**Eight-vessel parallel bioreactor station with a SCARA dosing arm**

**Who needs it**
- We develop culture processes in our clients' labs, with equipment that we build and service ourselves. Testing recipes one vessel at a time takes too long.

**What it must do**
- Run eight stirred cultures of 80 to 100 ml side by side, each controlled by itself.
- For each: 25 to 55 °C in a room at 18 to 28 °C; stirring up to 2,400 rpm; pH (2 to 12) and oxygen measured.
- For each: its own mix of air, oxygen, carbon dioxide and nitrogen, up to 200 ml/min.
- Five liquid feeds per vessel: one of at least 25 ml, one of 12 ml, three of 0.5 ml or more. Every feed can be dosed once in 10 minutes.
- Arm ratings: 30 N dosing force, 0.5 kg payload.
- All that touches a culture is new and sterile for each run.

**Limits**
- Bench space 1,250 x 750 mm, under a shelf at 850 mm, with the arm parked; plugs and hoses not counted.
- At most 90 kg.
- 230 V, 600 W, with an IEC 60320 C14 inlet. Gas comes in 4 mm tube. Fluid connections are Luer, ISO 80369-7.

**People and service**
- Staff reach in while the arm works. It may press on a hand with 140 N at most, even after a control fault.
- An emergency stop halts the arm; the cultures carry on.
- Spilled medium stays out of the electrics.
- A vessel is changed without tools and without opening the cabinet.
- Our technicians repair the station on site with hand tools.

**Volume and cost**
- 60 stations a year.
- Build cost at most 25,000 euros, without consumables.

---

**Forty feeds, one drive**

Eight vessels with five feeds make forty dosing channels. Forty small pumps would leave the arm nothing to dose, and at 150 euros each with driver and wiring they take 6,000 euros, a quarter of the budget. An arm that carries a pipetting needle needs no pumps, but opens every lid at every dose. I choose forty upright Luer-lock syringes without drives, each with its own closed line into the vessel, and let the arm press their plungers.

The largest syringe has a 29 mm bore and 44 mm of stroke, so 29 ml. The next holds 14 ml, two hold 2.1 ml and the smallest 0.58 ml. A visit takes about 1 s of swing, 3 s down, 2 s of pressing and 3 s up. Only a full stroke of the largest syringe needs longer, about 10 s of pressing, since its line has a 1 mm bore. Forty visits take about 7 minutes, so one arm is enough.

**Where the arm stands**

The vessels stand in one row at 100 mm pitch, with the syringes behind each on a tray 75 wide. A column at one end of the row would have to reach over 700 mm. Behind the middle, the furthest plunger is 371 mm to the side and 232 forward, so 437.6 away. Links of 265 and 180 mm reach 445 when straight, and 438.5 at 20 degrees, where the elbow's range ends.

The highest plunger stands 436 mm over the cabinet's lower edge and the raised tip 487. The smallest syringe ends at 335, which needs 152 mm of lift; I give it 160. With the smallest syringe pressed home, the tool's collar still passes 24 mm over the tallest plunger. The tightest spot is beside the large thumb rest, where the tool passes 3.8 mm away.

**A lift that cannot press hard**

A ball screw of 4 mm lead with a 57 mm stepper gives 500 N. Clamped to the carriage, it would press down with that too, and a force limit in software fails with the control. So the carriage only rests on the ball nut's flange. The screw lifts the arm but cannot pull it down, and the tool presses with the weight of 11 kg, about 108 N. If something holds the arm up, the nut sinks away on two guide screws and releases two switches, which open the safety relay. After that the lift can only rise, by a hold-to-run button, or by hand within the 15 mm that the guide screws allow.

All drag comes off the dosing force, so only a thin, free lip wipes the column. I estimate that 90 N remain for a plunger.

A column carried by the deck would load 1.5 mm sheet. Instead base plate, two posts and top ring form a frame on the floor plate. I size it for 120 N at the tip. The rail then sees 120 N x 452 mm over blocks 65 mm apart, 830 N each, and 430 N sideways from the 232 mm forward, against 11.4 kN.

**Two joints and their leads**

Weight does not load shoulder or elbow, so they need no brakes. Two belt stages give 20:1 and 10:1 from 42 mm steppers. With half the holding torque of 0.55 N m and belt losses, that leaves about 5 and 2.3 N m. Stretched out with payload, the arm has 4.5 kg x 0.18² + 1.5 x 0.37² + 0.5 x 0.445² = 0.45 kg m². Reaching 90 degrees/s in 0.25 s takes 2.8 N m. For the elbow, even 2 kg at the wrist takes 0.54 N m to reach 120 degrees/s in the same time. The elbow's two belts together span the upper link, which puts its motor almost on the shoulder axis.

The elbow has one crossed roller bearing. 120 N at 180 mm is 21.6 N m; on a 33 mm race that is about 1.4 kN, against 3.8 kN static.

Nothing runs outside the arm. From the carriage's clamp up through the hollow shoulder shaft, the leads twist by 133 degrees over about 0.47 m, 283 a metre, and I buy cable for 360. The elbow is too short for that, so the load cell's lead crosses it as a loose coil of 3.5 turns, which winds from 19.7 mm radius to 17.7.

The links are milled from aluminium. Casting tools don't pay at 60 a year, and milling asks only for open pockets with 8.5 mm corners.

**A closed vessel that needs warming and cooling**

At 25 °C in a 28 °C room a heater alone fails, and a water loop brings eight sets of hoses. A thermoelectric module under each aluminium holder does both, with its own heat sink and fan.

A stirrer shaft through the lid needs a sterile seal, so the drive is magnetic. The magnets stand 6.5 mm apart, with the holder's and the vessel's floors, 2 mm each, between them. Vessel, lid and impeller are moulded in polycarbonate: eight to a station and new ones for every run pay for tools. For this, vessel and lid get 1 degree of draft and even walls. 100 ml stand 57 mm deep, or about 60 with all that dips into them. The oxygen sensor looks through the wall at a dye spot, so only the spot is thrown away.

Each station blends its gas with four valves from four common galleries, before one 200 ml/min flow controller.

**The cabinet**

Walls, deck and bay are 1.5 mm steel, laser cut, bent and welded, without tooling. The floor plate is 9.5 mm aluminium and weighs 14 kg; steel of that thickness would add 27 kg and break the mass limit. Welded shells vary, so the screws along the lower edge go into brackets that float 3 mm until the shell is centred on the column.

Lift, supply, boards and gas parts go on the open floor plate first. Then the finished shell is lowered over the column, and the arm is built on top. For service, the shoulder's idler shaft draws out downward and frees both belts. Hatches at the front and sides and a rear cover open the rest.

**Against the brief**

Still missing from the model below: the slip clutches, a sprung tip, the vent condensers, the smallest syringe's longer stroke and tight grommets, without which it can't be released.

- Culture volume: met, as above. Feed volumes: met, as above, except by the smallest syringe. Filling its line takes 0.1 of its 0.58 ml and leaves 0.48, so its stroke must grow from 15 to 17 mm, for 0.55. pH and oxygen: met by the bought sensors' ranges.
- Every feed in 10 minutes: about 7 by calculation; to be tested.
- 25 to 55 °C: to be tested.
- 2,400 rpm: the motor is rated for 3,000. Whether the magnets hold, and how far eddy currents in the holder's floor brake and warm it, is to be tested.
- Own gas mix: met by each station's four valves. 200 ml/min: met by the controller, for short runs. There is no condenser, and at 37 °C that flow, which warmth and vapour swell from 288 to 325 l a day, carries off 325 l x 0.044 g = 14 g of water. At 55 °C it is 380 l x 0.104 g = 40 g, so longer runs need a condenser before each vent filter.
- 30 N: to be tested; I estimate 90 N. 0.5 kg: met on torque, for a load fastened to the tool; there is no gripper.
- Sterile and new: met by layout; sterilising is to be validated.
- Bench: 1,112 mm wide over the buttons. The depth is 642 mm from the sampling valves to the parked elbow, which overhangs the rear by 93 mm. Met. Height: 751 mm, 754 against the upper stop. Met.
- Mass: 72 kg estimated; a tally by pieces comes nearer 80. Both pass; to be weighed.
- 600 W: met, with a limit in the main board. If all loads peaked together, the 24 V side would take 23.8 A, 571 W, within the supply's rating, but at 90% efficiency about 635 W from the mains. So while the arm moves, the main board holds the eight heat pumps to 9 A together instead of 12: 20.8 A x 24 V / 0.9 = 555 W, for slower heating; whether 25 and 55 °C hold with that is to be tested. At rest the arm needs little of its 4.3 A, and the other 19.5 A draw 520 W.
- 140 N: downward 113 N at rest with payload, as long as the switches stop the nut within its 15 mm, since past that the guide screws' heads would pull the arm down. That, the first blow and the force sideways, which a nearly straight elbow multiplies, are to be tested. For the first blow the sum already fails: at 50 mm/s, on a hand of 75 N/mm (ISO/TS 15066), 11.5 kg add 0.05 x √(75,000 x 11.5) = 46 N, which makes 159 N. The tip needs a spring, whose rate and travel are still to be worked out. Sideways the sum fails too. Toward straight the force grows without limit, so a stop holds the elbow at 17 degrees, just past the 21 of the furthest plunger. There it stands 32 mm off the line from shoulder to tool, and its full 4.6 N m still press with 145 N, without the shoulder's part. Both joints need slip clutches, whose room and settings have to be worked out. Both must find their angles again after a slip, so the elbow's sensor looks at the stop pin at 45 degrees; at straight it would never see it. Missed upward: the lift gives up to 800 N, and only 96 mm stay free for an arm under the shelf. The lift needs a slip clutch too, set to 200 N at the nut: it holds the arm's 108 N and leaves 92 N upward, but the lift must find its height again after a slip. Another weak spot is pressure: 110 N on an 8 mm tip would be 220 N/cm². The tip's 11 mm flat brings it down to 116 N/cm², which the risk assessment must judge.
- Emergency stop: the relay cuts only the arm's supply, so the cultures carry on. The lift is braked, but shoulder and elbow coast to a halt; how far is to be tested.
- Spills: holders are closed cups on gasketed rings, and the sockets are sealed; to be tested. The oxygen sensor's 2.5 mm lead is loose in its 3 mm grommet, which must become a tight one.
- Vessel change: met. Plugs turn by hand, and the tray lifts off two pins.
- Connections: met, with a C14 inlet, 4 mm push-in gas unions and Luer locks.
- Repair with hand tools: to be tested.
- 60 a year: met; only the moulded consumables, the extrusions and the gaskets need tools of their own.
- Cost: not costed; parts and labour must be added up against the 25,000 euros before release. One arm for forty syringes, catalogue drives and untooled sheet metal serve it. The short syringe barrels are no catalogue sizes, but as consumables they don't count here.

design.py (build123d, millimetres) builds the pieces and their assembly, and ends with product, the parts list, where each made piece names the folder of its shop programs. Its other words: bodies: what moves as one, the first standing still; joins: how the copies of a body hold; joints: a tree, each at 0 in the pose drawn; stops: copies that meet at the end of a range; couples: gears, screws, belts and cables; cables: drawn only; order: each copy with the way it comes from, and how far; show: about six seconds of the product at work; yearly: how many are made in a year; spec: the ratings, loads, sizes and flows of such a product; drives: what moves each axis; tools: tool points with their payload; unit: two parts of one bought reducer or screw. Part 1 of 6:

FILE: design.py
"""Eight-vessel parallel bioreactor station with a SCARA dosing arm on a lifting column."""

import math
from functools import cache

from build123d import *


UP, DOWN, RIGHT, LEFT, FRONT, BACK = (0, 0, 1), (0, 0, -1), (1, 0, 0), (-1, 0, 0), (0, -1, 0), (0, 1, 0)
STANDING, HANGING = (Align.CENTER, Align.CENTER, Align.MIN), (Align.CENTER, Align.CENTER, Align.MAX)
CUT = Mode.SUBTRACT
AXIS = [(0, 0)]


def sin(angle):
    return math.sin(math.radians(angle))


def cos(angle):
    return math.cos(math.radians(angle))


def tan(angle):
    return math.tan(math.radians(angle))


def polar(radius, angles, centre=(0, 0)):
    return [(centre[0] + radius * cos(a), centre[1] + radius * sin(a)) for a in angles]


def grid(xs, ys):
    return [(x, y) for x in xs for y in ys]


def both(size, middle=0):
    return middle - size, middle + size


def square(side, centre=(0, 0)):
    return grid(both(side / 2, centre[0]), both(side / 2, centre[1]))


# ---------------------------------------------------------------- standard sizes
PITCH = {3: 0.5, 4: 0.7, 5: 0.8, 6: 1}  # ISO metric coarse
CLEAR = {3: 3.4, 4: 4.5, 5: 5.5, 6: 6.6}  # ISO 273 medium
CAP = {3: (5.5, 2.5), 4: (7, 3), 5: (8.5, 4), 6: (10, 5)}  # ISO 4762: head, key
BUTTON = {3: (5.7, 1.65, 2), 4: (7.6, 2.2, 2.5)}  # ISO 7380: head, height, key
NUT = {4: (7, 3.2), 6: (10, 5.2)}  # ISO 4032: across flats, height
NYLOC = {4: 5, 6: 7}  # ISO 10511: height
WASHER = {3: (7, 3.2, 0.5), 4: (9, 4.3, 0.8)}  # ISO 7089
CLINCH_HOLE = 4.2  # self-clinching nut M3
DOWEL, DOWEL_TIGHT, DOWEL_FREE = 4, 3.98, 4.02  # ISO 2338 and its reamed holes
DOWEL_SLOT = (5, 4.05)  # beside a close pilot the dowel only clocks, in a radial slot
STOP_PIN, STOP_TIGHT = 6, 5.98  # ISO 8734, hardened, and its reamed hole
SENSOR_D, SENSOR_PITCH, SENSOR_L = 6, 0.75, 45
HEAVY_WASHER, WIDE_WASHER = (12, 4.3, 1.6), (20, 4.3, 1.5)  # DIN 7349, and a mudguard washer
KM8, KM5, FK10_NUT = (40, 58, 9), (25, 38, 7), (10, 18, 7)  # lock nuts, the first two DIN 981: thread, outside, height
LEAD_IN, EDGE_BREAK = 0.5, 0.3  # EDGE_BREAK: on cut edges that a hand meets
B7008, B608, B688 = (40, 68, 15), (8, 22, 7), (8, 16, 5)  # ball bearings: bore, outside, width; journals k5
CROSSED = (25, 41, 8)  # crossed roller bearing; journal h6, seat H7
LUER_TIP, LUER_MOUTH, LUER_L, LUER_TAPER = 3.98, 4.29, 7.5, 0.06  # ISO 80369-7: the male cone's tip, the female cone's mouth
LUER_COLLAR, LUER_THREAD, LUER_PITCH, LUER_TURNS_L, LUER_DRAW = (9.5, 5.4), 7.8, 2.5, 3.5, 0.4  # the lock: its thread draws the cones so far past their first touch
SEAT_7008, SEAT_608, SEAT_688 = 67.98, 21.99, 15.99  # M7, for their outer rings
SLIP_688 = 16.01  # H7: each idler shaft slides into place with its lower bearing already pressed on
QUARTER, THREE_EIGHTHS, HALF, THREE_QUARTERS, INCH = 6.35, 9.53, 12.7, 19.05, 25.4  # plate and bar stock

# ---------------------------------------------------------------- cabinet; heights count from its lower edge
WIDTH, DEPTH, HEIGHT, CORNER = 1100, 540, 400, 30
SHEET, EDGE = 1.52, 5  # EDGE: outside radius of the bends
LIP, RELIEF = 12, 1.6  # butt seams lie beside the rounded edges, with reliefs at the corners
SIDE = WIDTH / 2
BAY_X, BAY_Y, SHELF_Z, STEP_Y, STEP_Z = 450, 340, 170, 120, 270
SLOPE, CREST_Y = 46, 178
NOSE_Z, SLOPE_RUN = HEIGHT - CREST_Y * tan(SLOPE), CREST_Y / cos(SLOPE)
CREST = EDGE * tan(SLOPE / 2)
GAP = 0.4  # round the hatches
FRONT_HATCH_X, FRONT_HATCH_Z, HATCH_R = 400, 120, 16
SIDE_HATCH_Y, SIDE_HATCH_Z, SIDE_HATCH_KNEE = (70, 350), (39, 309), 200
FRAME_OUT, FRAME_IN = 10, 28  # the hatches' backing frames
FLOOR, FLOOR_PLAY = THREE_EIGHTHS, 3  # the welded shell may be so far out, each way, at plate, guide pins and hem brackets
HEM_Z, HEM_SLOT = FLOOR / 2, 4.6  # upright slots under the screws' heads
BRACKET_L, BRACKET_W, BRACKET_BOLT, BRACKET_HOLE = 38.1, 16, 24, 10.5  # each hem screw goes into an angle that floats on the floor plate
FRONT_HATCH_SCREW_X, FRONT_HATCH_SCREW_Z = 381, 108
SIDE_HATCH_SCREWS = [(83, 52), (83, 187), (188, 297), (330, 297), (330, 52)]
HEM_FRONT_X, HEM_SIDE_Y = (-510, -411, 411, 510), (60, 480)
RETURN_X, COVER_X, COVER_Z = 435, 460, 394  # rear opening and its cover
COVER_SCREWS = grid(both(448), (30, 200, 370))
FAN_AT, FAN_SIDE, FAN_T, FAN_HOLES = (450, 261), 92, 25, 82.5
GRILLE_RINGS, GRILLE_SLOT, GRILLE_EYE, GRILLE_SPOKE = (12, 19, 26, 33, 40), 3.8, 12, 3.5
INLET_AT, INLET_SIZE, INLET_SCREWS = (483, 58), (31, 52), 40  # IEC 60320 C14
USB_AT, LAN_AT, LAN_SIZE, LAN_SCREWS = (428, 75), (428, 37), (17, 16), 29
PANEL_HOLE, BUTTON_X, START_RUN, STOP_RUN = 22.3, 500, 62, 112  # IEC 60947-5-1, 22 mm
RAISE_AT = (210, 350)  # the button that frees the arm, in the left wall
GAS_INLETS, BULKHEAD = [(-490, z) for z in (60, 95, 130, 165)], 12  # air, oxygen, carbon dioxide, nitrogen
FEET, FOOT_H = grid((-470, 0, 470), (105, 470)), 15
AIR_SLOT, AIR_SLOT_X, AIR_SLOT_Y = (60, 10), (-30, -10, 10, 30), 70  # under each heat sink's fan
LEDGE, LEDGE_PIN, GUIDE_PIN_D = (28, 380, 18), 17, 8  # the shell lands on two ledges, led by a pin through each
GUIDE_PINS = grid(both(SIDE - SHEET - LEDGE_PIN), [DEPTH / 2])

# ---------------------------------------------------------------- culture stations; x counts from a station's middle, y from the cabinet's front
STATION_PITCH, VESSEL_Y = 100, 62
STATION_X = [(k - 3.5) * STATION_PITCH for k in range(8)]
RING_D, RING_H, WELL_D = 84, 8, 60
SEAL_D, SEAL_T, SEAL_SQUEEZE = 80, 0.9, 0.1  # a gasket on each face of the ring, as squeezed
HOLDER_SCREWS, HOLDER_FLOOR = [(x, 0) for x in both(34.5)], 2
HOLDER_Z, HOLDER_H = SHELF_Z + RING_H, 82
HOLDER_SIDE = [(38.5, 0), (40, 1.5), (40, 5), (38.5, 16), (37, 19), (38.5, 22), (38.5, 25), (37.5, 31), (36, 34), (37.5, 37), (37.5, 41), (36, 45), (36, 80), (34, 82)]  # radius, height
WINDOW_W, WINDOW_Z, WINDOW_R = 28, 222, 7  # the notch for the oxygen sensor
PELTIER, PELTIER_T, DRIVE_BORE = 40, 3.8, 22  # the stirrer draws out through this bore with its magnet
PAD_T, PAD_SQUEEZE = 2, 0.6  # the gap pad takes up sheet, coat, gaskets and ring
PAD_SIDE, PAD_HOLE = 37, 25  # squeezed, it spreads to the heat pump's edges
CUT_OUT, CUT_OUT_X = (7, 15, 3.6), 24.5
SINK_Z, SINK_SIDE, SINK_BASE, FIN_H, FIN_T, FINS = SHELF_Z - SHEET, 80, 8, 36, 1.6, (15.5, 21.5, 27.5)
SINK_FAN, SINK_FAN_HOLES, CHEEK_T, CHEEK_H = 80, 71.5, 5.5, 45  # the two outer fins carry the fan
SINK_LEADS, SINK_CUT_OUT = (25.5, 10.5), (25, (SINK_FAN_HOLES + CHEEK_T) / 2, 155)
LEAD_HOLES = grid(SINK_LEADS[:1], both(SINK_LEADS[1]))  # from the heat pump, and from its cut-out
STIRRER_D, STIRRER_L, STIRRER_SHAFT, STIRRER_SCREWS = 28, 42, 4, [(x, 0) for x in both(18.5)]
DISC_Z, DISC_H, MAGNET = 176, 10.5, (20, 8, 4)
VESSEL_Z, VESSEL_H, VESSEL_D, VESSEL_WALL, DRAFT = 190, 104, 54, 2, 1
LID_D, LID_H, LID_WALL, GASKET_T = 66, 10, 2, 3
ROOT_R, PLUG_ROOT_R = VESSEL_WALL / 2, LID_WALL / 4  # where the moulded walls meet; less at the plug, so that the lid's top doesn't sink
GATE_WELL_D, GATE_WELL_H = 10, 0.8  # in the holder's floor, for the vestige of the vessel's sprue, 0.5 at most
LID_SEAT, LID_LEDGE = 10, 0.5  # the lid's plug is bonded so deep in the vessel, and lands on a ledge
LID_PLUG, MOUTH_D = GASKET_T + LID_SEAT, VESSEL_D - 2 * (VESSEL_WALL - LID_LEDGE)
NECK_RIBS, NECK_RIB = 12, (2.2, 1.2, 17)  # proud, wide, long; their square feet hang 1 over the tray's floor, and stand on it when the tray is lifted
KEY_RIB_L, KEY_NOTCH = 23, (17, 33)  # the two rear ribs run on through a notch in the tray, which turns the dye spot to its sensor
LID_Z = VESSEL_Z + VESSEL_H + GASKET_T
LID_TOP, PORT_H, BOND, GASKET_SQUEEZE = LID_Z + LID_H, 3, 0.05, 0.5  # BOND: play of a bonded port
PH_PORT, HEAT_PORT, PROBE_D = (-16, 0), (16, 0), 8
GAS_PORT, VENT_PORT, SPARGER_D = (11, 15.5), (-11, 15.5), 3
FEED_PORTS, FEED_D = [(-6, 6.5), (-2.8, 15), (0, 9), (2.8, 15), (6, 6.5)], 2.4
NEEDLES = {"Fine": (0.8, FEED_PORTS[::2]), "Wide": (1.3, FEED_PORTS[1::2])}  # gauge 21 for the slim syringes, 18 for the two large ones
NEEDLE_WALL, NEEDLE_Z, NEEDLE_STUB = 0.15, 220, 3  # they end over the turbine, 17 under the level of 80 ml, so no drop forms
LINE_ANGLE, LINE_R, LINE_SIDE, LINE_D, LINE_BEND, LINE_SWEEP, LINE_TAIL = 232, 18, 3.8, 4.5, 26, 162, 7
LINE_RISES = (36, 14)  # harvest line, sampling line
DIP_D, DIP_WALL, DIP_STUB = 3, 0.5, 8  # a steel tube in the vessel, on whose stub the hose is bonded
DIP_Z = (VESSEL_Z + VESSEL_WALL + 2, VESSEL_Z + 25)  # to the floor, and to the middle of the culture
SHAFT_D, SHAFT_L, TURBINE_D, TURBINE_Z, SPARGER_Z = 3, 107, 20, 212, 205
PIVOT_D, PIVOT_H, PIVOT_FLOOR, PIVOT_PLAY, PIVOT_TIGHT = 5, 6.5, 1, 0.1, 0.04  # the two bearing cups, which the shaft keeps in their seats
OXYGEN_Z, OXYGEN_D, OXYGEN_Y = 238, 22, 33
STEM_D, STEM_Y, STEM_Z, STEM_SCREW_Z, OXYGEN_GAP = 4, 29.5, 208, 212, 0.3  # the sensor stays on the holder, on a stem, clear of the vessel
GROMMET_AT, GROMMET = (18, 256), (5, 3, 8, 1.5)  # its lead's way through the step's front: hole, bore, flange and its thickness
SPOT_Z, SPOT_D, SPOT_T, LENS_Y = 232, 6, 0.5, 28  # the sensor's dye spot lies 5 under the level of 80 ml
TRAY_W, TRAY_Y, TRAY_R, TRAY_RIM, TRAY_FLOOR = 75, (22, 302), 8, 3, 4
TRAY_PINS, TRAY_PIN_D = [(0, 140), (0, 290)], 5  # the tray lifts off them with vessel and syringes
TRAY_HOLE, TRAY_LEGS, TRAY_LEG_L = 55, grid(both(30), (112, 289)), 85  # on a bench the tray stands on its legs, with the vessel 4 clear
SLEEVES_AT, SLEEVE_D, SLEEVE_SPIGOT, SLEEVE_BORE, SLEEVE_L = TRAY_LEGS[1::2], 15.875, 13, 10.5, 92  # the rear legs hang in closed sleeves under the step
RACK_Y, RACK_TOP = (200, 298), 328
RACK_POSTS, RACK_POST_L = [(x, 244) for x in both(29)], 40
BLOCK_Z, BLOCK_H, BLOCK_NOSE, BLOCK_Y, BLOCK_W = STEP_Z + TRAY_FLOOR, 14, (34, 162), (200, 280), 56
BLOCK_EAR = RACK_TOP - QUARTER - RACK_POST_L - BLOCK_Z
EAR_PLAY = 0.3  # from each ear to the tray's rim
EAR_SPAN = TRAY_W - 2 * (TRAY_RIM + EAR_PLAY)
OUTLET_X, CHANNEL, CHANNEL_BEND, BLOCK_FLOOR = (-13.5, -8.5, 0, 8.5, 13.5), 3.2, 9, 1.5  # open grooves for the feed lines
FITTING_D, SPIGOT_L, SPIGOT_Z, POCKET_D = 6.5, 6.5, 2, 10.5  # the Luer elbow at the end of each feed line
FITTING_Z = BLOCK_Z + BLOCK_FLOOR + 1  # it hangs on its syringe, clear of the pocket's floor, and bears none of the push
SYRINGE_Z = BLOCK_Z + BLOCK_H
ON_BLOCK = ("Large", "Medium")  # these stand on the feed block with their shoulders; the slim ones hang in the rack by their flanges
SYRINGES = {  # bore, outside, top of the flange, flange in x and y, top of the plunger, thumb rest, stroke
    "Large": (29, 31.5, 349, (34, 52), 436, 33, 44),
    "Medium": (20, 23, 350, (26, 46), 432, 21, 45),
    "Small": (9.5, 11.5, 330, (20, 13), 390, 15, 30),
    "Micro": (7, 9.5, 330, (18, 11), 350, 13, 15),
}
SYRINGE_AT = {"Large": [(-16, 268)], "Medium": [(18, 270)], "Small": [(-21, 216), (0, 232)], "Micro": [(21, 216)]}
PROBE_SOCKET_AT, PROBE_SOCKET_D, GAS_SOCKET_AT = (50, 146), 16, (50, 212)  # sealed into the step, beside the tray
PH_SOCKET_AT, PH_SOCKET_D, TNC_D, TNC_PITCH = (50, 178), 12.7, 11.1, 0.907  # the electrode's own coaxial socket: TNC, 7/16-28, in a 1/2-28 bulkhead

# ---------------------------------------------------------------- electrics and gas on the floor plate
BOARD_T, BOARD_POST = 1.6, 10
STATION_BOARD, STATION_BOARD_Y = (90, 80), 160
MAIN_BOARD, MAIN_BOARD_AT = (150, 100), (270, 325)
BOARD_MARGIN = 4.5
STATION_PLUGS = {"bus in": (-31.5, 32), "power": (-18, 31), "gas": (-2, 32), "valves": (14.5, 32), "bus out": (30, 32), "heat pump": (-27, -33), "stirrer": (-8, -33),
                 "fan": (6, -33), "pH": (36, -21.9), "temperature": (39, -9), "oxygen": (39, 7)}
MAIN_PLUGS = {**{f"drive {k + 1}": (-67, 25 * (1 - k)) for k in range(3)}, **{f"sensor {k + 1}": (-60 + 11.5 * k, 42) for k in range(5)},
              "load cell": (20, 42), "fan": (56, 42), "bus": (-2, -42), "relay": (36, -42), "power": (54, -41), "USB": (0, 25), "Ethernet": (52, 14)}
SUPPLY, SUPPLY_AT, SUPPLY_HOLES = (225, 124, 41), (290, 455), grid(both(75), both(25))
SUPPLY_PLATE, SUPPLY_PLATE_HOLES = (260, 124), grid(both(122), both(45))
DRIVER, DRIVERS_AT, DRIVER_HOLES = (34, 118, 75), [(x, 440) for x in (-320, -270, -220)], [(0, y) for y in both(54)]
RELAY, RELAY_AT, RELAY_HOLES = (23, 118, 99), (430, 320), [(0, y) for y in both(54)]
FUSE_BLOCK, FUSE_BLOCK_AT, FUSE_BLOCK_HOLES = (36, 118, 50), (480, 300), [(0, y) for y in both(54)]
EARTH_AT = grid([500], (440, 420, 400, 380))  # one for each wire: from the inlet, to the shell, the rear cover and the supply
SHELL_EARTH, COVER_EARTH, LUG_T, STAR_WASHER = (490, 60), (405, 125), 0.8, (11, 6.4, 0.7)  # the coat is masked under each lug
MANIFOLD_X, MANIFOLD_Y, MANIFOLD_W, MANIFOLD_H, GALLERY, GALLERY_Z = (-512, 405), 235, 50, 22, 5, 8
GALLERY_Y, GAS_WAY = (-19.5, -6.5, 6.5, 19.5), 3.2  # one gallery for each gas, with a port at every station
MANIFOLD_SCREWS = [(-400, -13), (-100, 13), (100, -13), (394, 13)]
REGULATORS, FLOW_SCREWS = list(zip((-500, -474, -448, -422), GALLERY_Y)), [(-32, -10), (32, 10)]
SELECTOR_H, FLOW_H, FLOW_OUTLET, RELIEF_H = 9, 70, (14, 0), 24

# ---------------------------------------------------------------- arm
COLUMN_Y, COLUMN_D, COLUMN_TOP = 448, 90, 666
UPPER_ARM, FOREARM = 265, 180
SHOULDER_POSE, ELBOW_POSE, SHOULDER_MIDDLE, ELBOW_MIDDLE = 32, -141, -90, -90
STROKE, SHOULDER_SWING, ELBOW_SWING, STOP_SPARE = 160, 130, 70, 3  # the shoulder swings about the front; the elbow bends one way only and stops short of straight
COLLAR_D, COLLAR_H, COLLAR_BORE, WIPER_H = 130, 28, 96, 6
WIPER_HEEL, WIPER_LIP = 2.5, 0.8  # the arm sinks by its weight alone, so only a thin, free lip touches the column
COLLAR_SCREWS, COLLAR_HOLE = polar(58, (45, 135, 225, 315)), 6.5  # wide holes: the collar is centred from the rear opening, with the lift down
LINK_Z, LINK_BELLY, LINK_TOP, LINK_LID, BELLY_R = COLUMN_TOP + 1, 9, 61, 8, 10  # heights from the link's underside
LID_SCREWS = grid(range(20, 241, 55), both(33)) + [(-33, 0)]
FOREARM_Z, FOREARM_H, FOREARM_COVER, WRIST_D, BACK_R = 626, 38, 6, 60, 8
TOOL_COLLAR_D, TOOL_COLLAR_H, TOOL_D, TOOL_L, HEAD_D, HEAD_H, CELL_D, CELL_H, PUSHER_H = 48, 8, 25, 87, 27.5, 20, 20, 7, 11
TOOL_Z = FOREARM_Z - FOREARM_COVER - TOOL_COLLAR_H - TOOL_L
TIP_Z = TOOL_Z - HEAD_H - CELL_H - PUSHER_H

# Belt stages, HTD 3M: teeth of the small pulley, the large pulley and the belt, the belt's width, and its spare teeth, which a roller takes up
TOOTH, PITCH_LINE, PULLEY_HUB, PULLEY_FLANGE, PULLEY_PLAY = 3, 0.381, 6, 1.2, 1.3
LIFT_STAGE, SHOULDER_FIRST, SHOULDER_SECOND = (20, 20, 75, 9, 0), (16, 72, 100, 9, 0), (18, 80, 107, 15, 1)
ELBOW_FIRST, ELBOW_SECOND = (16, 48, 125, 9, 0), (18, 60, 128, 9, 3)  # 9 of slack pass the pinion's flange


def pitch_radius(teeth):
    return teeth * TOOTH / (2 * math.pi)


def centres(stage):
    """The distance between the axes at which the belt, less its spare teeth, is tight."""
    step, span = pitch_radius(stage[1]) - pitch_radius(stage[0]), (stage[2] - stage[4] - (stage[0] + stage[1]) / 2) * TOOTH
    distance = span / 2
    for _ in range(20):
        lean = math.asin(step / distance)
        distance = (span - 2 * step * lean) / (2 * math.cos(lean))
    return distance


def pulley_length(stage):
    return PULLEY_HUB + 2 * PULLEY_FLANGE + stage[3] + PULLEY_PLAY


def belt_level(stage):
    """The middle of the belt, from the end of the pulley's hub."""
    return (pulley_length(stage) + PULLEY_HUB) / 2


# Lift; x and y count from the column's axis
LEG_H, LEGS = 38, grid((-146, 96), (-84, 68))
BASE_X, BASE_Y, BASE_Z = (-160, 110), (-102, 84), FLOOR + LEG_H
BASE_TOP, TOP_RING_Z = BASE_Z + HALF, 383
WEB_X, WEB_W, WEB_Z, REBATE = -48, 95, 250, 2
SEAT_TOP, SHELF_GAP, SHELF_END = 372, 50, 120
RAIL_W, RAIL_STACK, RAIL_Z, RAIL_L = 15, 28, 75, 300
RAIL_X, RAIL_HOLES = WEB_X - HALF - RAIL_STACK, [RAIL_Z + 30 + 60 * k for k in range(5)]
BLOCKS_Z, BLOCK_HOLES = (275, 340), 26
POST_W, POST_AT, RAIL_SEAT = 63.5, (45, 66), 1
RAIL_GROOVE = (-RAIL_W / 2, RAIL_W / 2 + 0.3)  # the rail is pushed against the front flank while its screws are tightened
POST_FRONT = RAIL_X + RAIL_SEAT
POST_X, POST_BACK = POST_FRONT - THREE_QUARTERS / 2, POST_FRONT - THREE_QUARTERS
POST_SCREWS, POST_DOWELS = grid([POST_X], both(12)) + [POST_AT], grid([POST_X], (-24, 0))
LIMITS = grid([24], (WEB_Z - STROKE - 1.5, 355, SEAT_TOP + 1))  # lower limit, reference and upper limit sensors in the rail post: y, z
FLAG_Y, SENSOR_GAP = (18, 46), 0.8  # they look at a steel flag on the web, and switch as its edge reaches their middle
SCREW_AT, SCREW_D, SCREW_LEAD = (-22, -68), 12, 4
SUPPORT_SCREWS = polar(21, (45, 135, 225, 315), SCREW_AT)
# The carriage only rests on the ball nut's flange, so the screw can lift the arm but not pull it down: the arm presses with its own 110 N at most.
# If it is held up, the nut sinks away on two guide screws and lets go of two switches, which open the safety relay within 5 of the overtravel.
NUT_D, NUT_FLANGE, NUT_PLAY, OVERTRAVEL = 24, 10, 1, 15
NUT_HOLES = polar(16, (0, 45, 135, 180, 225, 315))  # DIN 69051-5, hole pattern 1
NUT_SWITCHES = polar(16.5, (-22.5, 157.5), SCREW_AT)  # their plungers bear on the flange midway between two holes
NUT_SCREWS, SWITCH_H, SWITCH_LEADS = [(SCREW_AT[0] + x, SCREW_AT[1] + y) for x, y in NUT_HOLES[1::3]], 18, (-16, -43)
SUPPORT_D, SUPPORT_FLANGE, SUPPORT_L = 34, 10, 27  # FK10 fixed support
LIFT_MOTOR_AT, LIFT_MOTOR_Z = (SCREW_AT[0] - centres(LIFT_STAGE), SCREW_AT[1]), BASE_Z + 6
LIFT_BELT_Z = 27.5
NEMA23, NEMA17 = (56.4, 56, 47.14, 38.1, 8, 25), (42.3, 48, 31, 22, 5, 24)  # side, length, hole square, pilot, shaft, shaft's length
BRAKE_L, ENCODER_L = 29, 12
LOWER_BUFFER, UPPER_BUFFER, BUFFER_H = (WEB_X - HALF / 2, -30), (20, -56), 25
LANDING = WEB_Z - BASE_TOP - BUFFER_H  # past the stroke and its limit sensor, the web lands on the lower buffer
SEAT_Z = SEAT_TOP - HALF
MOTOR_SHELF_TOP = SEAT_Z - SHELF_GAP
MOTOR_SHELF_Z = MOTOR_SHELF_TOP - THREE_EIGHTHS
SHELF_SCREWS_Y, SPACERS = both(39), [(110, y) for y in both(38)]
# The carriage's leads are bonded side by side into one self-supporting flat cable, which rolls in an upright loop behind the rail
BAND_Y, BAND_Z, LOOP_Z = 61, (190, 262), 285  # its clamps on post and web, and the middle of its bend
CLAMP_L, CLAMP_H, CLAMP_HOLES = 48, 14, [(0, y) for y in both(19)]
CLAMP_PLATE_SCREWS = grid((11, 24), BAND_Z[:1])

# Shoulder
COLUMN_BORE, COLUMN_SCREWS, COLUMN_PILOT = 63.5, polar(40, range(30, 360, 60)), 3
HUB_Z, HUB_D, HUB_BORE, HUB_FLOOR, PILOT = 612, 76, 58, 9, 2
HUB_SCREWS, HUB_DOWEL = polar(16.4, (45, 135, 225, 315)), polar(16.4, [180])
LINK_SCREWS, LINK_DOWEL = polar(33.5, (45, 135, 225, 315)), polar(33.5, [0])
SPINDLE_Z, SPINDLE_BORE, SHOULDER_WHEEL_Z = 324, INCH, 335.5
HOME_FLAG_Z, HOME_FLAG_D, TONGUE_R, TONGUE_W, HOME_R = SHOULDER_WHEEL_Z - SHEET, 56, 39.5, 10, 35.5  # the sensor stands 3.5 outside the lock nut
SHOULDER_PINION_Z = SHOULDER_WHEEL_Z - PULLEY_HUB
SHOULDER_PULLEY_Z = SHOULDER_PINION_Z - pulley_length(SHOULDER_FIRST)
SHOULDER_IDLER_AT, SHOULDER_MOTOR_ANGLE = (centres(SHOULDER_SECOND), 0), -120
SHOULDER_MOTOR_AT = polar(centres(SHOULDER_FIRST), [SHOULDER_MOTOR_ANGLE], SHOULDER_IDLER_AT)[0]
SHOULDER_STOP_R, SHOULDER_STOP_L, GROOVE_W, GROOVE_H = 32, 28, 7, 4
SHOULDER_HOME = polar(HOME_R, [-200])
KEY_W, KEY_DEEP, SHOULDER_KEY, ELBOW_KEY = 5, 2.5, (339, 20), (691, 14)  # DIN 6885 A, low form: lower end, length
IDLER_D, FLAT, FLAT_L = 10, 0.5, 7
TENSION = 1.2  # the motors slide so far each way
BELT_BACK = 0.8  # from the pitch line
ROLLER_D, ROLLER_HUB, ROLLER_L, ECCENTRIC = 19, 14, 25, 3  # the second stages' tension rollers, at mid travel: 1.5 of belt or more each way
IDLER_SCREWS = polar(11.5, (90, 270), SHOULDER_IDLER_AT)

# Elbow, forearm and tool; heights from the link's underside
LINK_WALL, LINK_FLOOR, LINK_LEDGE, ELBOW_FLOOR, RIB_W, POCKET_R = 4, 14, 36, 19, 10, 8.5
ELBOW_IDLER_X = UPPER_ARM - centres(ELBOW_SECOND)
ELBOW_MOTOR_X = ELBOW_IDLER_X - centres(ELBOW_FIRST)
IDLER_FLOOR, ELBOW_PINION_Z, ELBOW_PULLEY_Z = 16, 16.6, 43  # the pinion is set off its lower bearing with a feeler, and runs clear at both ends
PLATE_BAYS = (47.5, 157.5)
PLATE_SCREWS, PLATE_DOWELS = grid([x - 5 for x in PLATE_BAYS], both(34)), [(PLATE_BAYS[0] + 6, 34), (PLATE_BAYS[1] + 6, -34)]
ELBOW_STOP_R, RETAINERS = 36, polar(24.7, range(0, 360, 45))
ELBOW_HOME = polar(ELBOW_STOP_R, [-45], (UPPER_ARM, 0))  # here the sensor looks down at the stop pin, inside the elbow's range
ELBOW_LIP, LIP_BORE, CLAMP_RING_D, CLAMP_RING_T, PINCH = 4, 35, 58, 6, 0.5  # the bearing, 8 +0/-0.1 wide, stands proud of its seat by PINCH
CLAMP_RING_Z = ELBOW_LIP + CROSSED[2]
ELBOW_FLANGE_D, ELBOW_FLANGE_T, ELBOW_BORE = 56, 6, 16
ELBOW_SCREWS, ELBOW_DOWEL = polar(22, (45, 135, 225, 315)), polar(22, [180])
ELBOW_NUT_Z = 40.8  # the top of the wheel's hub
ELBOW_SHAFT_L = LINK_Z - COLUMN_TOP + ELBOW_FLANGE_T + ELBOW_NUT_Z + KM5[2] + 0.5
COVER_BOLTS = [(-36, 0), (50, -32), (50, 32), (158, -23), (158, 23)]
TOOL_SCREWS, TOOL_THREAD, TOOL_THREAD_L, TOOL_BORE, TOOL_PILOT = polar(19, (60, 180, 300)), 20, 8, 15.875, 28  # M20 x 1
CELL_LEAD, HEAD_FLOOR, TIP_D = (6.8, 0), 4, 11

# The load cell's lead crosses the elbow as a loose coil, from a clip in the link to a spool on the elbow shaft. The coil winds and unwinds, so the lead
# bends a little and isn't twisted. It is a screened, fine-stranded PUR robot cable, heat-set to its coil. Heights from the link's underside
LEAD_D, COIL_R, COIL_TURNS = 2, 20, 3.5  # with the elbow straight
SPOOL_Z = COLUMN_TOP - ELBOW_FLANGE_T + ELBOW_SHAFT_L - LINK_Z
SPOOL_H = LINK_TOP - SPOOL_Z
SPOOL_D, SPOOL_FLOOR, DRUM_D, SPOOL_BORE, SPOOL_PLUG, SPOOL_TIGHT = 54, 1.6, 32, 13, 10, 0.08
SPOOL_GROOVE, SPOOL_BEND, LEAD_SQUEEZE, SPOOL_SCREW = 2.4, 7.5, 0.3, (10, -4.5)  # the screw's washer squeezes the lead in its groove
P_CLIP_D, P_CLIP_W, P_CLIP_T, P_CLIP_BEND, P_CLIP_GAP = 4, 10, 1.2, 1, 0.2
P_CLIP_HOLE, P_CLIP_SCREW, P_CLIP_END = 4.4, 10, 15
CLIP_POST_AT = (UPPER_ARM - 38, COIL_R - P_CLIP_SCREW)  # inside the second belt's loop
CLIP_POST_L, CLIP_POST_THREAD = 30, 8
CLIP_Z = ELBOW_FLOOR + CLIP_POST_L


def belt_path(wheels):
    """Clockwise round wheels (centre, pitch radius; negative on the belt's back): the angle at which the belt leaves each, its run to the next, and its wrap there."""
    spans = [(b[0] - a[0], b[1] - a[1], first - second) for (a, first), (b, second) in zip(wheels, wheels[1:] + wheels[:1])]
    leaves = [math.degrees(math.atan2(y, x) + math.acos(step / math.hypot(x, y))) for x, y, step in spans]
    wraps = [math.copysign(1, radius) * (a - b) % 360 for a, b, (_, radius) in zip(leaves, leaves[1:] + leaves[:1], wheels[1:] + wheels[:1])]
    return list(zip(leaves, [math.sqrt(x * x + y * y - step * step) for x, y, step in spans], wraps))


def belt_wheels(stage):
    """The small pulley at the origin, the large one along x, and the roller, pressed into the return run until the belt is tight."""
    wheels = [((0, 0), pitch_radius(stage[0])), ((centres(stage), 0), pitch_radius(stage[1]))]
    if not stage[4]:
        return wheels
    radius, low, high = ROLLER_D / 2 + BELT_BACK, -wheels[1][1], wheels[0][1]
    for _ in range(40):
        middle = (low + high) / 2
        trial = wheels + [((centres(stage) - wheels[1][1] - ROLLER_ROOM[stage], middle), -radius)]
        length = sum(run + math.radians(wrap) * abs(r) for (_, run, wrap), (_, r) in zip(belt_path(trial), trial[1:] + trial[:1]))
        low, high = (middle, high) if length < stage[2] * TOOTH else (low, middle)
    return trial


def roller_place(stage, pinion, heading):
    """The screw of a tension roller; x points to the roller's middle."""
    return Pos(*pinion) * Rot(0, 0, heading) * Pos(*belt_wheels(stage)[2][0]) * Rot(0, 0, 180) * Pos(-ECCENTRIC, 0)


ROLLER_ROOM = {SHOULDER_SECOND: 12, ELBOW_SECOND: 24}  # from the large pulley to the roller's middle, along x
SHOULDER_ROLLER, ELBOW_ROLLER = roller_place(SHOULDER_SECOND, SHOULDER_IDLER_AT, 180), roller_place(ELBOW_SECOND, (ELBOW_IDLER_X, 0), 0)
SHOULDER_ROLLER_AT, ELBOW_ROLLER_AT = tuple(SHOULDER_ROLLER.position)[:2], tuple(ELBOW_ROLLER.position)[:2]
THICK_FLOOR = 72  # from the elbow


# ================================================================ features that many pieces share
def facing(points, way):
    """Places on a face that looks that way."""
    return [Location(Plane(p, z_dir=way)) for p in points]


def on(points, z, way=UP):
    return facing([(x, y, z) for x, y in points], way)


def shifted(points, by):
    return [(x + by[0], y + by[1]) for x, y in points]


def at_stations(points):
    return [(middle + x, y) for middle in STATION_X for x, y in points]


def drill(places, d, depth):
    with Locations(*places):
        Cylinder(d / 2, depth, align=HANGING, mode=CUT)


def tap(places, d, depth, pitch=None):
    """A blind thread, with the tap drill's hole three pitches deeper."""
    pitch = pitch or PITCH[d]
    drill(places, d, depth)
    drill(places, d - pitch, depth + 3 * pitch)


def counterbore(places, screw, depth, sunk=None):
    drill(places, CLEAR[screw], depth)
    drill(places, CAP[screw][0] + 0.5 + 0.5 * (screw > 3), sunk or screw + 0.5)


def lead_in(places, d, size=LEAD_IN):
    with Locations(*places):
        Cone(d / 2, d / 2 + size, size, align=HANGING, mode=CUT)


def countersink(places, screw, depth):
    drill(places, CLEAR[screw], depth)
    lead_in(places, CLEAR[screw], (2.24 * screw - CLEAR[screw]) / 2)


def seat(places, d, depth):
    drill(places, d, depth)
    lead_in(places, d)


def turned(profile, mode=Mode.ADD):
    """Revolves an outline of (radius, height) about Z; a third number chamfers that corner, or rounds it if fillet follows."""
    with BuildSketch(Plane.XZ) as section:
        Polygon(*[p[:2] for p in profile], align=None)
        for p in profile:
            if len(p) > 2:
                feature = p[3] if len(p) > 3 else chamfer
                feature(section.vertices().sort_by_distance((p[0], p[1], 0))[0], p[2])
    revolve(section.sketch, Axis.Z, mode=mode)


def disc(d, low, high, at=AXIS, mode=Mode.ADD):
    with Locations(*on(at, low)):
        Cylinder(d / 2, high - low, align=STANDING, mode=mode)


def block(xs, ys, zs, radius=0, mode=Mode.ADD):
    with BuildSketch(Plane.XY.offset(zs[0])) as plan:
        with Locations((sum(xs) / 2, sum(ys) / 2)):
            Rectangle(xs[1] - xs[0], ys[1] - ys[0])
        if radius:
            fillet(plan.vertices(), radius)
    extrude(plan.sketch, amount=zs[1] - zs[0], mode=mode)


def hexagon(flats, low, high, mode=Mode.ADD):
    with BuildSketch(Plane.XY.offset(low)) as plan:
        RegularPolygon(flats / 2, 6, major_radius=False)
    extrude(plan.sketch, amount=high - low, mode=mode)


def slots(points, z, length, width, depth, angle=0):
    with BuildSketch(Plane.XY.offset(z)) as plan:
        with Locations(*points):
            SlotOverall(length, width, rotation=angle)
    extrude(plan.sketch, amount=-depth, mode=CUT)


def stop_groove(centre, radius, middle, swing):
    """The arc in an underside in which a stop pin runs, and whose ends it meets just past the range."""
    half = swing + STOP_SPARE - math.degrees((GROOVE_W - STOP_PIN) / 2 / radius)
    with BuildSketch() as plan:
        with BuildLine(mode=Mode.PRIVATE):
            path = CenterArc(centre, radius, middle - half, 2 * half)
        SlotArc(path, GROOVE_W)
    extrude(plan.sketch, amount=GROOVE_H, dir=UP, mode=CUT)


def keyway(radius, low, length):
    with BuildSketch(Plane.YZ.offset(radius - KEY_DEEP)) as slot:
        with Locations((0, low + length / 2)):
            SlotOverall(length, KEY_W, rotation=90)
    extrude(slot.sketch, amount=KEY_W, mode=CUT)


def flat(radius, middle, length=FLAT_L):
    block((radius - FLAT, radius + 1), both(radius), both(length / 2, middle), mode=CUT)


# ================================================================ cabinet
SLOPE_FACE = Plane((0, 0, NOSE_Z), x_dir=RIGHT, z_dir=(0, -sin(SLOPE), cos(SLOPE)))
CORNER_RUN = CORNER / cos(SLOPE)
INLET_HOLES = [(y, INLET_AT[1]) for y in both(INLET_SCREWS / 2, INLET_AT[0])] + [(y, LAN_AT[1]) for y in both(LAN_SCREWS / 2, LAN_AT[0])]


def slope_point(run, depth=0):
    """y and z of a point so far up the slope and so deep under it."""
    return run * cos(SLOPE) + depth * sin(SLOPE), NOSE_Z + run * sin(SLOPE) - depth * cos(SLOPE)


def lip(start, end, out, up, mitre=0):
    """A welding lip, bent away from the face that looks `up`; the bend begins on the line from start to end, and its end may be mitred."""
    start, end, out, up = Vector(start), Vector(end), Vector(out), Vector(up)
    along = (end - start).normalized()
    with BuildSketch(Plane(start - up * EDGE, x_dir=out, z_dir=out.cross(up))) as bend:
        Circle(EDGE)
        Circle(EDGE - SHEET, mode=CUT)
        Rectangle(EDGE, EDGE, align=Align.MIN, mode=Mode.INTERSECT)
    extrude(bend.sketch, amount=(end - start).length, dir=along)
    root, tip = (out - up) * EDGE, out * EDGE - up * LIP
    extrude(Face(Wire.make_polygon([start + root, end + root, end + tip - along * mitre, start + tip])), amount=SHEET, dir=-out)


def front_hatch_outline(grow):
    with BuildSketch() as outline:
        Rectangle(2 * (FRONT_HATCH_X + grow), FRONT_HATCH_Z + grow, align=(Align.CENTER, Align.MIN))
        fillet(outline.vertices().group_by(Axis.Y)[-1], max(HATCH_R + grow, 5))
    return outline.sketch


def side_hatch_outline(grow):
    (front, back), (low, high) = SIDE_HATCH_Y, SIDE_HATCH_Z
    with BuildSketch() as outline:
        Polygon((front, low), (back, low), (back, high), (front + (high - SIDE_HATCH_KNEE) / tan(SLOPE), high), (front, SIDE_HATCH_KNEE), align=None)
        offset(amount=grow, kind=Kind.INTERSECTION)
        fillet(outline.vertices(), max(HATCH_R + grow, 5))
    return outline.sketch


def grille_outline():
    with BuildSketch() as grille:
        Circle(GRILLE_EYE / 2)
        for radius in GRILLE_RINGS:
            count = 8 if radius == GRILLE_RINGS[-1] else 4
            spoke = math.degrees((GRILLE_SPOKE + GRILLE_SLOT) / radius)
            for k in range(count):
                with BuildLine(mode=Mode.PRIVATE):
                    path = CenterArc((0, 0), radius, 45 + k * 360 / count + spoke / 2, 360 / count - spoke)
                SlotArc(path, GRILLE_SLOT)
    return grille.sketch


def make_wall():
    """Front, both sides and the rear returns in one strip."""
    seam = lambda y: NOSE_Z + y * tan(SLOPE) - SHEET / cos(SLOPE) - 0.15  # just under the slope
    mid = CORNER - SHEET / 2
    with BuildPart() as wall:
        with BuildSketch():
            with Locations((0, DEPTH / 2)):
                RectangleRounded(WIDTH, DEPTH, CORNER)
                RectangleRounded(WIDTH - 2 * SHEET, DEPTH - 2 * SHEET, CORNER - SHEET, mode=CUT)
            with Locations((0, DEPTH)):
                Rectangle(2 * RETURN_X, CORNER, mode=CUT)
        extrude(amount=HEIGHT - SHEET)
        split(bisect_by=Plane.YZ)
        block((0, BAY_X), both(CORNER), (SHELF_Z - LIP, HEIGHT), mode=CUT)
        block((0, SIDE - CORNER), both(CORNER), (seam(SHEET / 2), HEIGHT), mode=CUT)
        block((0, SIDE - CORNER - RELIEF), both(CORNER, DEPTH), (HEIGHT - LIP, HEIGHT), mode=CUT)
        for angle in range(0, 91, 10):  # the slope crosses the round corner
            with BuildSketch(Plane((SIDE - CORNER, CORNER, 0), x_dir=(sin(angle), -cos(angle), 0), z_dir=(-cos(angle), -sin(angle), 0))):
                with Locations((mid, seam(CORNER - mid * cos(angle)))):
                    Rectangle(EDGE, HEIGHT, align=(Align.CENTER, Align.MIN))
        loft(mode=CUT)
        with BuildSketch(Plane.YZ.offset(SIDE)):
            run, back = CORNER_RUN + RELIEF, DEPTH - CORNER - RELIEF
            Polygon((CORNER, seam(CORNER)), slope_point(run, SHEET + 0.1), slope_point(run, LIP), (CREST_Y + LIP * tan(SLOPE / 2), HEIGHT - LIP),
                    (back, HEIGHT - LIP), (back, HEIGHT), (CORNER, HEIGHT), align=None)
            add(side_hatch_outline(GAP / 2))
            with Locations(*[(y, HEM_Z) for y in HEM_SIDE_Y]):
                SlotOverall(HEM_SLOT, CLEAR[3], rotation=90)
        extrude(amount=-SHEET, mode=CUT)
        mirror(about=Plane.YZ)
        with BuildSketch(Plane.XZ):
            add(front_hatch_outline(GAP / 2))
            with Locations(*[(x, HEM_Z) for x in HEM_FRONT_X]):
                SlotOverall(HEM_SLOT, CLEAR[3], rotation=90)
        extrude(amount=-SHEET, mode=CUT)
        with BuildSketch(Plane.YZ.offset(SIDE)):  # fan and sockets, on the right only
            with Locations(FAN_AT):
                add(grille_outline())
            with Locations(*square(FAN_HOLES, FAN_AT)):
                Circle(CLEAR[4] / 2)
            for centre, size in ((INLET_AT, INLET_SIZE), (LAN_AT, LAN_SIZE)):
                with Locations(centre):
                    RectangleRounded(size[0] + GAP, size[1] + GAP, 2)
            with Locations(*INLET_HOLES):
                Circle(CLEAR[3] / 2)
            with Locations(USB_AT):
                Circle(PANEL_HOLE / 2)
        extrude(amount=-SHEET, mode=CUT)
        for points, d in ((COVER_SCREWS, CLINCH_HOLE), (GAS_INLETS, BULKHEAD + 0.3), ([SHELL_EARTH], CLEAR[6])):
            drill(facing([(x, DEPTH, z) for x, z in points], BACK), d, SHEET)
        drill(facing([(-SIDE, *RAISE_AT)], LEFT), PANEL_HOLE, SHEET)
    return wall.part

def make_deck():
    """The top with both slopes."""
    inner, outer, rear, crest = BAY_X + LIP, SIDE - EDGE, DEPTH - EDGE, CREST_Y + CREST
    corner_x, corner_y, top_run, notch = SIDE - CORNER, DEPTH - CORNER, SLOPE_RUN - CREST, RELIEF / 2
    mitre = (LIP - EDGE) * tan(SLOPE / 2)
    with BuildPart() as deck:
        with BuildSketch(Plane.XY.offset(HEIGHT)):
            with Locations((corner_x, corner_y)):
                Circle(CORNER)
                Rectangle(CORNER, CORNER, align=Align.MIN, mode=Mode.INTERSECT)
            Polygon((0, BAY_Y + LIP), (BAY_X, BAY_Y + LIP), (BAY_X, BAY_Y), (inner, BAY_Y), (inner, crest), (outer, crest),
                    (outer, corner_y - RELIEF), (outer - notch, corner_y - RELIEF), (outer - notch, corner_y), (corner_x, rear - notch),
                    (corner_x - RELIEF, rear - notch), (corner_x - RELIEF, rear), (0, rear), align=None)
        extrude(amount=-SHEET)
        with BuildSketch(Plane.YZ.offset(inner)):
            with Locations((crest, HEIGHT - EDGE)):
                Circle(EDGE)
                Circle(EDGE - SHEET, mode=CUT)
                Polygon((0, 0), (0, LIP), (-LIP * sin(SLOPE), LIP * cos(SLOPE)), align=None, mode=Mode.INTERSECT)
        extrude(amount=outer - inner)
        with BuildSketch(SLOPE_FACE):
            with Locations((corner_x, CORNER_RUN)):
                Ellipse(CORNER, CORNER_RUN)
                Rectangle(CORNER, CORNER_RUN, align=(Align.MIN, Align.MAX), mode=Mode.INTERSECT)
            Polygon((inner, 0), (corner_x, 0), (outer - notch, CORNER_RUN), (outer - notch, CORNER_RUN + RELIEF), (outer, CORNER_RUN + RELIEF),
                    (outer, top_run), (inner, top_run), align=None)
        extrude(amount=-SHEET)
        lip((outer, corner_y - RELIEF, HEIGHT), (outer, crest + GAP, HEIGHT), RIGHT, UP, mitre)
        lip((outer, *slope_point(CORNER_RUN + RELIEF)), (outer, *slope_point(top_run - GAP)), RIGHT, SLOPE_FACE.z_dir, mitre)
        lip((0, rear, HEIGHT), (corner_x - RELIEF, rear, HEIGHT), BACK, UP)
        mirror(about=Plane.YZ)
        drill([SLOPE_FACE.location * Pos(BUTTON_X, run) for run in (START_RUN, STOP_RUN)], PANEL_HOLE, SHEET)
        drill(on([(0, COLUMN_Y)], HEIGHT), COLUMN_D + 4, SHEET)
        drill(on(shifted(COLLAR_SCREWS, (0, COLUMN_Y)), HEIGHT), COLLAR_HOLE, SHEET)
    return deck.part


def make_bay():
    """Vessel shelf, step and back wall."""
    face = [(0, SHELF_Z - LIP), (0, SHELF_Z), (STEP_Y, SHELF_Z), (STEP_Y, STEP_Z), (BAY_Y, STEP_Z), (BAY_Y, HEIGHT), (BAY_Y + LIP, HEIGHT)]
    back = [(SHEET, SHELF_Z - LIP), *shifted(face[1:-1], (SHEET, -SHEET)), (BAY_Y + LIP, HEIGHT - SHEET)]
    with BuildPart() as bay:
        with BuildSketch(Plane.YZ) as section:
            Polygon(*face, *back[::-1], align=None)
            for k in range(1, 6):
                outside, inside = (face[k], back[k]) if k % 2 else (back[k], face[k])
                fillet(section.vertices().sort_by_distance((*outside, 0))[0], EDGE)
                fillet(section.vertices().sort_by_distance((*inside, 0))[0], EDGE - SHEET)
        extrude(amount=BAY_X, both=True)
        drill(on(at_stations([(0, VESSEL_Y)]), SHELF_Z), WELL_D, SHEET)
        drill(on(at_stations(shifted(HOLDER_SCREWS, (0, VESSEL_Y))), SHELF_Z), CLEAR[4], SHEET)
        for points, d in ((TRAY_PINS, TRAY_PIN_D), (SLEEVES_AT, SLEEVE_SPIGOT + 0.3), ([PROBE_SOCKET_AT], PROBE_SOCKET_D + 0.3), ([PH_SOCKET_AT], PH_SOCKET_D + 0.3),
                          ([GAS_SOCKET_AT], BULKHEAD + 0.3)):
            drill(on(at_stations(points), STEP_Z), d, SHEET)
        drill(facing([(x, STEP_Y, z) for x, z in at_stations([GROMMET_AT])], FRONT), GROMMET[0], SHEET)
    return bay.part


def make_right_cheek():
    crest, top_run = CREST_Y + CREST, SLOPE_RUN - CREST
    with BuildPart() as cheek:
        with BuildSketch(Plane.YZ.offset(BAY_X)):
            nose = slope_point(0, EDGE)
            Polygon((SHEET, SHELF_Z - LIP), (STEP_Y + LIP, SHELF_Z - LIP), (STEP_Y + LIP, STEP_Z - LIP), (BAY_Y + SHEET, STEP_Z - LIP),
                    (BAY_Y + SHEET, HEIGHT - EDGE), (crest, HEIGHT - EDGE), nose, (SHEET, nose[1]), align=None)
        extrude(amount=SHEET)
        lip((BAY_X, BAY_Y, HEIGHT - EDGE), (BAY_X, crest + 0.1, HEIGHT - EDGE), UP, LEFT, -1.4)
        lip((BAY_X, *nose), (BAY_X, *slope_point(top_run - 0.1, EDGE)), SLOPE_FACE.z_dir, LEFT, -1.4)
    return cheek.part


def make_left_cheek():
    with BuildPart() as cheek:
        add(mirror(make_right_cheek(), Plane.YZ, mode=Mode.PRIVATE))
    return cheek.part


def make_front_hatch():
    with BuildPart() as hatch:
        extrude(front_hatch_outline(-GAP / 2), amount=SHEET)
        drill(on(grid(both(FRONT_HATCH_SCREW_X), [FRONT_HATCH_SCREW_Z]), SHEET), CLEAR[3], SHEET)
        slots(grid(both(FRONT_HATCH_SCREW_X), [HEM_Z]), SHEET, HEM_SLOT, CLEAR[3], SHEET, 90)
    return hatch.part


def make_front_frame():
    with BuildPart() as frame:
        extrude(front_hatch_outline(FRAME_OUT), amount=SHEET)
        extrude(front_hatch_outline(-FRAME_IN), amount=SHEET, mode=CUT)
        block(both(SIDE), (0, FLOOR + QUARTER + 1.5), (0, SHEET), mode=CUT)  # clears the hem brackets
        drill(on(grid(both(FRONT_HATCH_SCREW_X), [FRONT_HATCH_SCREW_Z]), SHEET), CLINCH_HOLE, SHEET)
    return frame.part


def make_side_hatch():
    with BuildPart() as hatch:
        extrude(side_hatch_outline(-GAP / 2), amount=SHEET)
        drill(on(SIDE_HATCH_SCREWS, SHEET), CLEAR[3], SHEET)
    return hatch.part


def make_side_frame():
    with BuildPart() as frame:
        extrude(side_hatch_outline(FRAME_OUT), amount=SHEET)
        extrude(side_hatch_outline(-FRAME_IN), amount=SHEET, mode=CUT)
        drill(on(SIDE_HATCH_SCREWS, SHEET), CLINCH_HOLE, SHEET)
    return frame.part


def make_ledge():
    """Its back lies on x = 0, its foot on z = 0."""
    foot, length, back = LEDGE
    with BuildPart() as ledge:
        with BuildSketch(Plane.XZ) as section:
            Polygon((0, 0), (foot, 0), (foot, SHEET), (SHEET, SHEET), (SHEET, back), (0, back), align=None)
            fillet(section.vertices().sort_by_distance((0, 0, 0))[0], EDGE)
            fillet(section.vertices().sort_by_distance((SHEET, SHEET, 0))[0], EDGE - SHEET)
        extrude(amount=length / 2, both=True)
        drill(on([(LEDGE_PIN, 0)], SHEET), GUIDE_PIN_D + 2 * FLOOR_PLAY, SHEET)
    return ledge.part


def make_rear_cover():
    with BuildPart() as cover:
        block(both(COVER_X), (0, COVER_Z), (0, SHEET), 5)
        drill(on(COVER_SCREWS, SHEET), CLEAR[3], SHEET)
        drill(on([COVER_EARTH], SHEET), CLEAR[6], SHEET)
        slots(grid((-370, -290), range(60, 181, 15)), SHEET, 60, 5, SHEET)  # air for the drivers
    return cover.part


def board_holes(size):
    return grid(both(size[0] / 2 - BOARD_MARGIN), both(size[1] / 2 - BOARD_MARGIN))


BOARD_POSTS = at_stations(shifted(board_holes(STATION_BOARD), (0, STATION_BOARD_Y))) + shifted(board_holes(MAIN_BOARD), MAIN_BOARD_AT)
PLATE_FIXINGS = shifted(SUPPLY_PLATE_HOLES, SUPPLY_AT)
UNIT_SCREWS = [p for at in DRIVERS_AT for p in shifted(DRIVER_HOLES, at)] + shifted(RELAY_HOLES, RELAY_AT) + shifted(FUSE_BLOCK_HOLES, FUSE_BLOCK_AT)


# The screws along the lower edge: each place lies on the inside of that edge, and its y points inward
HEMS = ([Pos(x, SHEET) for x in HEM_FRONT_X + both(FRONT_HATCH_SCREW_X)]
        + [Pos(x, y) * Rot(0, 0, turn) for x, turn in zip(both(SIDE - SHEET), (-90, 90)) for y in HEM_SIDE_Y])


def make_hem_bracket():
    """Upside down, from its heel. The hem screw draws it to the wall, wherever that stands; then its bolt clamps it to the floor plate."""
    height = FLOOR + QUARTER
    with BuildPart() as bracket:
        with BuildSketch(Plane.YZ):
            Polygon((0, 0), (BRACKET_L, 0), (BRACKET_L, QUARTER), (QUARTER, QUARTER), (QUARTER, height), (0, height), align=None)
        extrude(amount=BRACKET_W / 2, both=True)
        drill(facing([(0, 0, height - HEM_Z)], FRONT), 3, QUARTER)
        drill(on([(0, BRACKET_BOLT)], QUARTER), 4, QUARTER)
    return bracket.part


def make_floor():
    inset = SHEET + FLOOR_PLAY
    with BuildPart() as floor:
        block(both(SIDE - inset), (inset, DEPTH - inset), (0, FLOOR), CORNER - inset)
        slots(at_stations([(x, AIR_SLOT_Y) for x in AIR_SLOT_X]), FLOOR, *AIR_SLOT, FLOOR, 90)
        drill(on(BOARD_POSTS, FLOOR), 3, FLOOR)
        drill(on(UNIT_SCREWS + PLATE_FIXINGS + shifted(MANIFOLD_SCREWS, (0, MANIFOLD_Y)), FLOOR), 4, FLOOR)
        drill(on(FEET + GUIDE_PINS, FLOOR), 5, FLOOR)
        drill(on(shifted(LEGS, (0, COLUMN_Y)) + EARTH_AT, FLOOR), 6, FLOOR)
        drill(on(shifted(SUPPLY_HOLES, SUPPLY_AT), FLOOR), 9, FLOOR)  # room for the heads under the supply's plate
        with BuildSketch() as hems:  # a notch and a wide hole for each bracket
            with Locations(*HEMS):
                RectangleRounded(BRACKET_W + 2 * FLOOR_PLAY, 2 * (QUARTER + FLOOR_PLAY), 1)
                with Locations((0, BRACKET_BOLT)):
                    Circle(BRACKET_HOLE / 2)
        extrude(hems.sketch, amount=FLOOR, dir=UP, mode=CUT)
    return floor.part


def make_supply_plate():
    """Lifts out with the power supply."""
    with BuildPart() as plate:
        block(both(SUPPLY_PLATE[0] / 2), both(SUPPLY_PLATE[1] / 2), (0, SHEET), 5)
        drill(on(SUPPLY_HOLES + SUPPLY_PLATE_HOLES, SHEET), CLEAR[4], SHEET)
    return plate.part


def gallery_ends():
    return [place for x, way in zip(MANIFOLD_X, (LEFT, RIGHT)) for place in facing([(x, y, GALLERY_Z) for y in GALLERY_Y], way)]


def make_gas_manifold():
    with BuildPart() as manifold:
        with BuildSketch(Plane.YZ.offset(MANIFOLD_X[0])):
            Rectangle(MANIFOLD_W, MANIFOLD_H, align=(Align.CENTER, Align.MIN))
            with Locations(*grid(GALLERY_Y, [GALLERY_Z])):
                Circle(GALLERY / 2, mode=CUT)
        extrude(amount=MANIFOLD_X[1] - MANIFOLD_X[0])
        drill(gallery_ends() + on(REGULATORS, MANIFOLD_H), 6, 8)
        drill(on(grid(STATION_X, GALLERY_Y), MANIFOLD_H), GAS_WAY, MANIFOLD_H - GALLERY_Z)
        drill(on(REGULATORS, MANIFOLD_H), GALLERY, MANIFOLD_H - GALLERY_Z)
        tap(on(at_stations(FLOW_SCREWS), MANIFOLD_H), 3, 7)
        drill(on(MANIFOLD_SCREWS, MANIFOLD_H), CLEAR[4], MANIFOLD_H)
    return manifold.part


def bare_board(size):
    with BuildPart() as board:
        block(both(size[0] / 2), both(size[1] / 2), (0, BOARD_T))
        drill(on(board_holes(size), BOARD_T), 3.2, BOARD_T)
    return board.part


def make_station_board():
    return bare_board(STATION_BOARD)


def make_main_board():
    return bare_board(MAIN_BOARD)


# ================================================================ lift
POST_L = TOP_RING_Z - BASE_TOP
SHELF_X, IDLER_Z = WEB_X - REBATE, MOTOR_SHELF_Z + B688[2]
SHELF_SCREWS = [(y, z) for z in (MOTOR_SHELF_Z + THREE_EIGHTHS / 2, SEAT_Z + HALF / 2) for y in SHELF_SCREWS_Y]


def make_leg():
    with BuildPart() as leg:
        turned([(CLEAR[6] / 2, 0), (12, 0, LEAD_IN), (12, LEG_H, LEAD_IN), (CLEAR[6] / 2, LEG_H)])
    return leg.part
